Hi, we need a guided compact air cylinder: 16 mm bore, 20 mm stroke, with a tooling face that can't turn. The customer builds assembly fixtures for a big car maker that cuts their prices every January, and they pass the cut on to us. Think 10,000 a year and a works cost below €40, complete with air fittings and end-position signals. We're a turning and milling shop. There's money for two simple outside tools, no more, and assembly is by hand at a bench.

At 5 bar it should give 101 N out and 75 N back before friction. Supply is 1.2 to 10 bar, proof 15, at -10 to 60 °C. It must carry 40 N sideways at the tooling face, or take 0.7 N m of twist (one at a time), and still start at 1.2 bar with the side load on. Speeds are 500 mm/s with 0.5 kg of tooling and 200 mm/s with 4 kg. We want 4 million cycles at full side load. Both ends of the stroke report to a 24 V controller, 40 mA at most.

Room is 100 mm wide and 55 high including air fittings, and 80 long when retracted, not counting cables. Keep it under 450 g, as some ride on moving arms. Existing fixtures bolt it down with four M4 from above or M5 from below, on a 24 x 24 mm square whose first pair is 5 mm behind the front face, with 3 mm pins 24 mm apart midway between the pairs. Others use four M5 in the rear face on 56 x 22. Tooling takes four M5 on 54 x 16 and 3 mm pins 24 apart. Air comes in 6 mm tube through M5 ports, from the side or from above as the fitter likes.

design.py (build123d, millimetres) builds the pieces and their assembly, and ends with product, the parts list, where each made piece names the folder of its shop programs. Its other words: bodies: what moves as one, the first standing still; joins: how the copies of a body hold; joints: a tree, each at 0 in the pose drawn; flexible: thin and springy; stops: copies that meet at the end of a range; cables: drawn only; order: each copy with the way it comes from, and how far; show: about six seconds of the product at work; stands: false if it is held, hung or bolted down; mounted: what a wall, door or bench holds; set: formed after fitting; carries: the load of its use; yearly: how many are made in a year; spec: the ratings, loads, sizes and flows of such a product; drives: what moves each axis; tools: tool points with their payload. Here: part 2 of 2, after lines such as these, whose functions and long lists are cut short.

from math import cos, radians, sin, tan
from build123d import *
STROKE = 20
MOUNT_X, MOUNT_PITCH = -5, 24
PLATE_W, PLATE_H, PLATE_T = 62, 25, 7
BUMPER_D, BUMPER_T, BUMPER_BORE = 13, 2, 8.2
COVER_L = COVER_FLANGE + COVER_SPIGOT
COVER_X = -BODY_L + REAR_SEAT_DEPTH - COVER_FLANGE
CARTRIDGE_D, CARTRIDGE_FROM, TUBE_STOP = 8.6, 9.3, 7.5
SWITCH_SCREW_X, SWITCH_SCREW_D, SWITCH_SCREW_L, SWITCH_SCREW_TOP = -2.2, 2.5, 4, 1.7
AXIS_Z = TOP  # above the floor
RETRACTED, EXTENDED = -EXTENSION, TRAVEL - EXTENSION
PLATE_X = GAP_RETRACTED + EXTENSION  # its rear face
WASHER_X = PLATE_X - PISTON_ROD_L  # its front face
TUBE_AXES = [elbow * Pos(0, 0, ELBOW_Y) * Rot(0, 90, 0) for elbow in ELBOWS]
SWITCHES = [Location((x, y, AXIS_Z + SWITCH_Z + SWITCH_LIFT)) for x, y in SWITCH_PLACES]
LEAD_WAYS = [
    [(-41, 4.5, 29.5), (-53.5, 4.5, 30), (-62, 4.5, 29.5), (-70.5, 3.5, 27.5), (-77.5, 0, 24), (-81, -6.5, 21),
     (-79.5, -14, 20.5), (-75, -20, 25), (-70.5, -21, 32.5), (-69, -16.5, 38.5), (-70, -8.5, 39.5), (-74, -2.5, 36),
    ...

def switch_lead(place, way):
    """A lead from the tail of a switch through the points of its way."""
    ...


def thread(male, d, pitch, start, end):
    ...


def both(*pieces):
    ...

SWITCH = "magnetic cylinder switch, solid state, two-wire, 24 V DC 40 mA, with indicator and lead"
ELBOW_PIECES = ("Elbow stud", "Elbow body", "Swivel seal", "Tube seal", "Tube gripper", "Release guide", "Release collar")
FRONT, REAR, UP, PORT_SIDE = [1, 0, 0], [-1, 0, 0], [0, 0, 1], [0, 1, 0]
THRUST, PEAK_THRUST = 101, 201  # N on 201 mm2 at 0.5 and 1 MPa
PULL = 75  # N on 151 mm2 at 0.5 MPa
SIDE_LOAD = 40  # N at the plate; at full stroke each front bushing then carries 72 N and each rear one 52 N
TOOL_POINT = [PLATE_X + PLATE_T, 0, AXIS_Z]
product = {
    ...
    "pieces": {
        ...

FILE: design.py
        "Switch screw": {"bought": SWITCH, "material": "steel", "finish": "nickel", "grams": 0.1,
                         "threads": [thread(True, SWITCH_SCREW_D, 0.45, (0, 0, 0), (0, 0, -SWITCH_SCREW_L))]},
    },
    "bodies": {
        "frame": ["Body-1"],
        "slide": ["Plate-1", "Centre bolt-1", "Piston rod-1", "Magnet washer-1", "Magnet-1", "Piston-1", "Piston seal-1", "Piston gasket-1", "Bumper-1",
                  *both("Guide rod", "Guide bolt")],
    },
    "joins": [
        ["Piston rod-1", "Piston-1", "stake"],  # the flare holds about 3 kN; the blow at the front stop is under 1 kN
        ["Passage ball-1", "Body-1", "press"],  # 0.05 tight, it seals metal on metal; the proof pressure pushes it with 7 N
        *[[ring, "Body-1", "snap"] for ring in both("Bore ring", "Guide ring")],
        *[[f"Elbow body-{n}", f"Elbow stud-{n}", "snap"] for n in (1, 2)],
        *[[f"Release guide-{n}", f"Elbow body-{n}", "press"] for n in (1, 2)],
        # The window is potted into the switch with its sensor and lead
        *[[f"Switch window-{n}", f"Switch-{n}", "glue"] for n in (1, 2)],
    ],
    # The gap between plate and body closes to 6 mm: the machine must guard it.
    "joints": [{"name": "stroke", "type": "slide", "on": "frame", "moves": "slide", "at": [0, 0, AXIS_Z], "axis": FRONT, "range": [RETRACTED, EXTENDED]}],
    "stops": [
        {"joint": "stroke", "at": EXTENDED, "between": ["Bumper-1", "Collar-1"]},
        {"joint": "stroke", "at": RETRACTED, "between": ["Piston-1", "Bumper-2"]},
    ],
    # The machine's exhaust throttles set the speed. The bumpers take 0.11 J: 500 mm/s with 0.7 kg on the plate, 230 mm/s with 4 kg.
    "drives": [{"joint": "stroke", "by": ["Body-1", "Piston-1"], "rated": THRUST, "peak": PEAK_THRUST, "speed": 500, "brake": False}],
    "tools": [{"on": "Plate-1", "at": TOOL_POINT, "payload_kg": 4}],
    # Air, 0.12 to 1 MPa, comes from the machine's 5/2 valve: the rear elbow drives the plate out, the front elbow back.
    # Rail: 24 V DC from two inputs of the machine's controller, 40 mA at most each; brown is plus, blue is minus.
    # Switch-1 reports "extended" through the first lead, Switch-2 "retracted" through the second.
    # There is no motor, brake or encoder; the machine's stop button cuts its valve and dumps the air.
    "cables": [switch_lead(place, way) for place, way in zip(SWITCHES, LEAD_WAYS)],
    # All seals go in greased, the piston's through a sleeve that covers the ring groove; the rings are closed with pliers.
    "order": [
        {"put": ["Body-1"]},
        {"put": ["Passage ball-1"], "from": REAR, "travel": 6},
        {"group": "cover", "steps": [
            {"put": ["Head cover-1"]},
            {"put": ["O-ring-2"], "from": FRONT, "travel": 8},
            {"put": ["Bumper-2"], "from": FRONT, "travel": 5}]},
        {"put": ["@cover"], "from": REAR, "travel": 18},
        {"put": ["Bore ring-2"], "from": REAR, "travel": 10},
        {"group": "rod", "steps": [
            {"put": ["Piston-1"]},
            {"put": ["Piston gasket-1"], "from": FRONT, "travel": 4},
            {"put": ["Magnet-1"], "from": FRONT, "travel": 6},
            {"put": ["Magnet washer-1"], "from": FRONT, "travel": 4},
            {"put": ["Bumper-1"], "from": FRONT, "travel": 4},
            {"put": ["Piston rod-1"], "from": FRONT, "travel": 15},  # held in a collet, its end is flared on the orbital riveter
            {"put": ["Piston seal-1"], "from": REAR, "travel": 8}]},
        {"put": ["@rod"], "from": FRONT, "travel": 36},
        {"group": "collar", "steps": [
            {"put": ["Collar-1"]},
            {"put": ["Rod seal-1"], "from": FRONT, "travel": 8},
            {"put": ["O-ring-1"], "from": REAR, "travel": 10}]},
        {"put": ["@collar"], "from": FRONT, "travel": 36},
        {"put": ["Bore ring-1"], "from": FRONT, "travel": 28},
        *[{"put": [f"Ball bushing-{n}", f"Bushing wiper-{n}"], "from": FRONT, "travel": 40} for n in (2, 1, 4, 3)],  # wipers toward the plate
        {"put": both("Guide ring"), "from": FRONT, "travel": 6},
        {"group": "carriage", "steps": [
            {"put": ["Plate-1"]},
            {"put": both("Guide rod"), "from": REAR, "travel": 6},
            {"put": both("Guide bolt"), "from": FRONT, "travel": 18}]},  # with thread locker, finger tight
        {"put": ["@carriage"], "from": FRONT, "travel": 48},
        # With thread locker. All three bolts are then tightened with the plate retracted, the M4 to 2 and the M5 to 4 N m;
        # a spanner holds the piston rod by its flats, and a straight driver from the rear each guide rod by its slot.
        {"put": ["Centre bolt-1"], "from": FRONT, "travel": 18},
        {"put": both("Sealing washer"), "from": UP, "travel": 5},
        {"put": both("Port plug"), "from": UP, "travel": 8},  # 1.5 N m, like the elbows
        {"put": ["Sealing washer-3", "Sealing washer-4"], "from": PORT_SIDE, "travel": 5},
        *[{"put": [f"{piece}-{n}" for piece in ELBOW_PIECES], "from": PORT_SIDE, "travel": 8} for n in (2, 1)],
        *[{"put": [f"{piece}-{n}" for piece in ("Switch", "Switch window", "Switch screw")], "from": REAR, "travel": 52} for n in (1, 2)],
    ],
    "show": [
        {"move": {"stroke": RETRACTED}, "seconds": 0.8},
        *[{"move": {"stroke": end}, "seconds": 0.9} for _ in range(2) for end in (EXTENDED, RETRACTED)],
        {"move": {"stroke": EXTENDED}, "seconds": 0.9},
        {"move": {"stroke": 0}, "seconds": 0.7},
    ],
    "carries": [{"on": ["Plate-1"], "newtons": SIDE_LOAD}],
    "stands": False,
    "mounted": ["Body-1"],
    "spec": {
        "grams": 382,  # 362 bare, and an estimate of 20 for elbows, plugs and switches
        "volts": 24,
        "work": [{"drive": "stroke", "by": "fluid", "out": "stroke", "travel": STROKE, "newtons": PULL, "rated": THRUST}],  # the weaker way
        "loads": [
            {"in": "Body-1", "bar": 15},  # proof pressure
            {"on": "Plate-1", "newtons": PEAK_THRUST, "way": REAR, "at": TOOL_POINT},
            {"on": "Plate-1", "newtons": 23, "way": [0, 0, -1], "at": [PLATE_X + PLATE_T, PLATE_W / 2, AXIS_Z]},  # 0.7 N m about the stroke
        ],
        "mates": [["Body-1", "M5"], ["Body-1", f"holes {MOUNT_PITCH}"], ["Plate-1", "M5"]],
        "flows": [
            {"of": "air", "bar": 10, "bore": 1.5, "in": list((TUBE_AXES[0] * Pos(0, 0, TUBE_STOP + 1)).position), "out": [WASHER_X + BUMPER_T + 2, 6, AXIS_Z]},
            {"of": "air", "bar": 10, "bore": 1.5, "in": list((TUBE_AXES[1] * Pos(0, 0, TUBE_STOP + 1)).position), "out": [COVER_X + COVER_L + 4, 0, AXIS_Z]},
        ],
    },
}
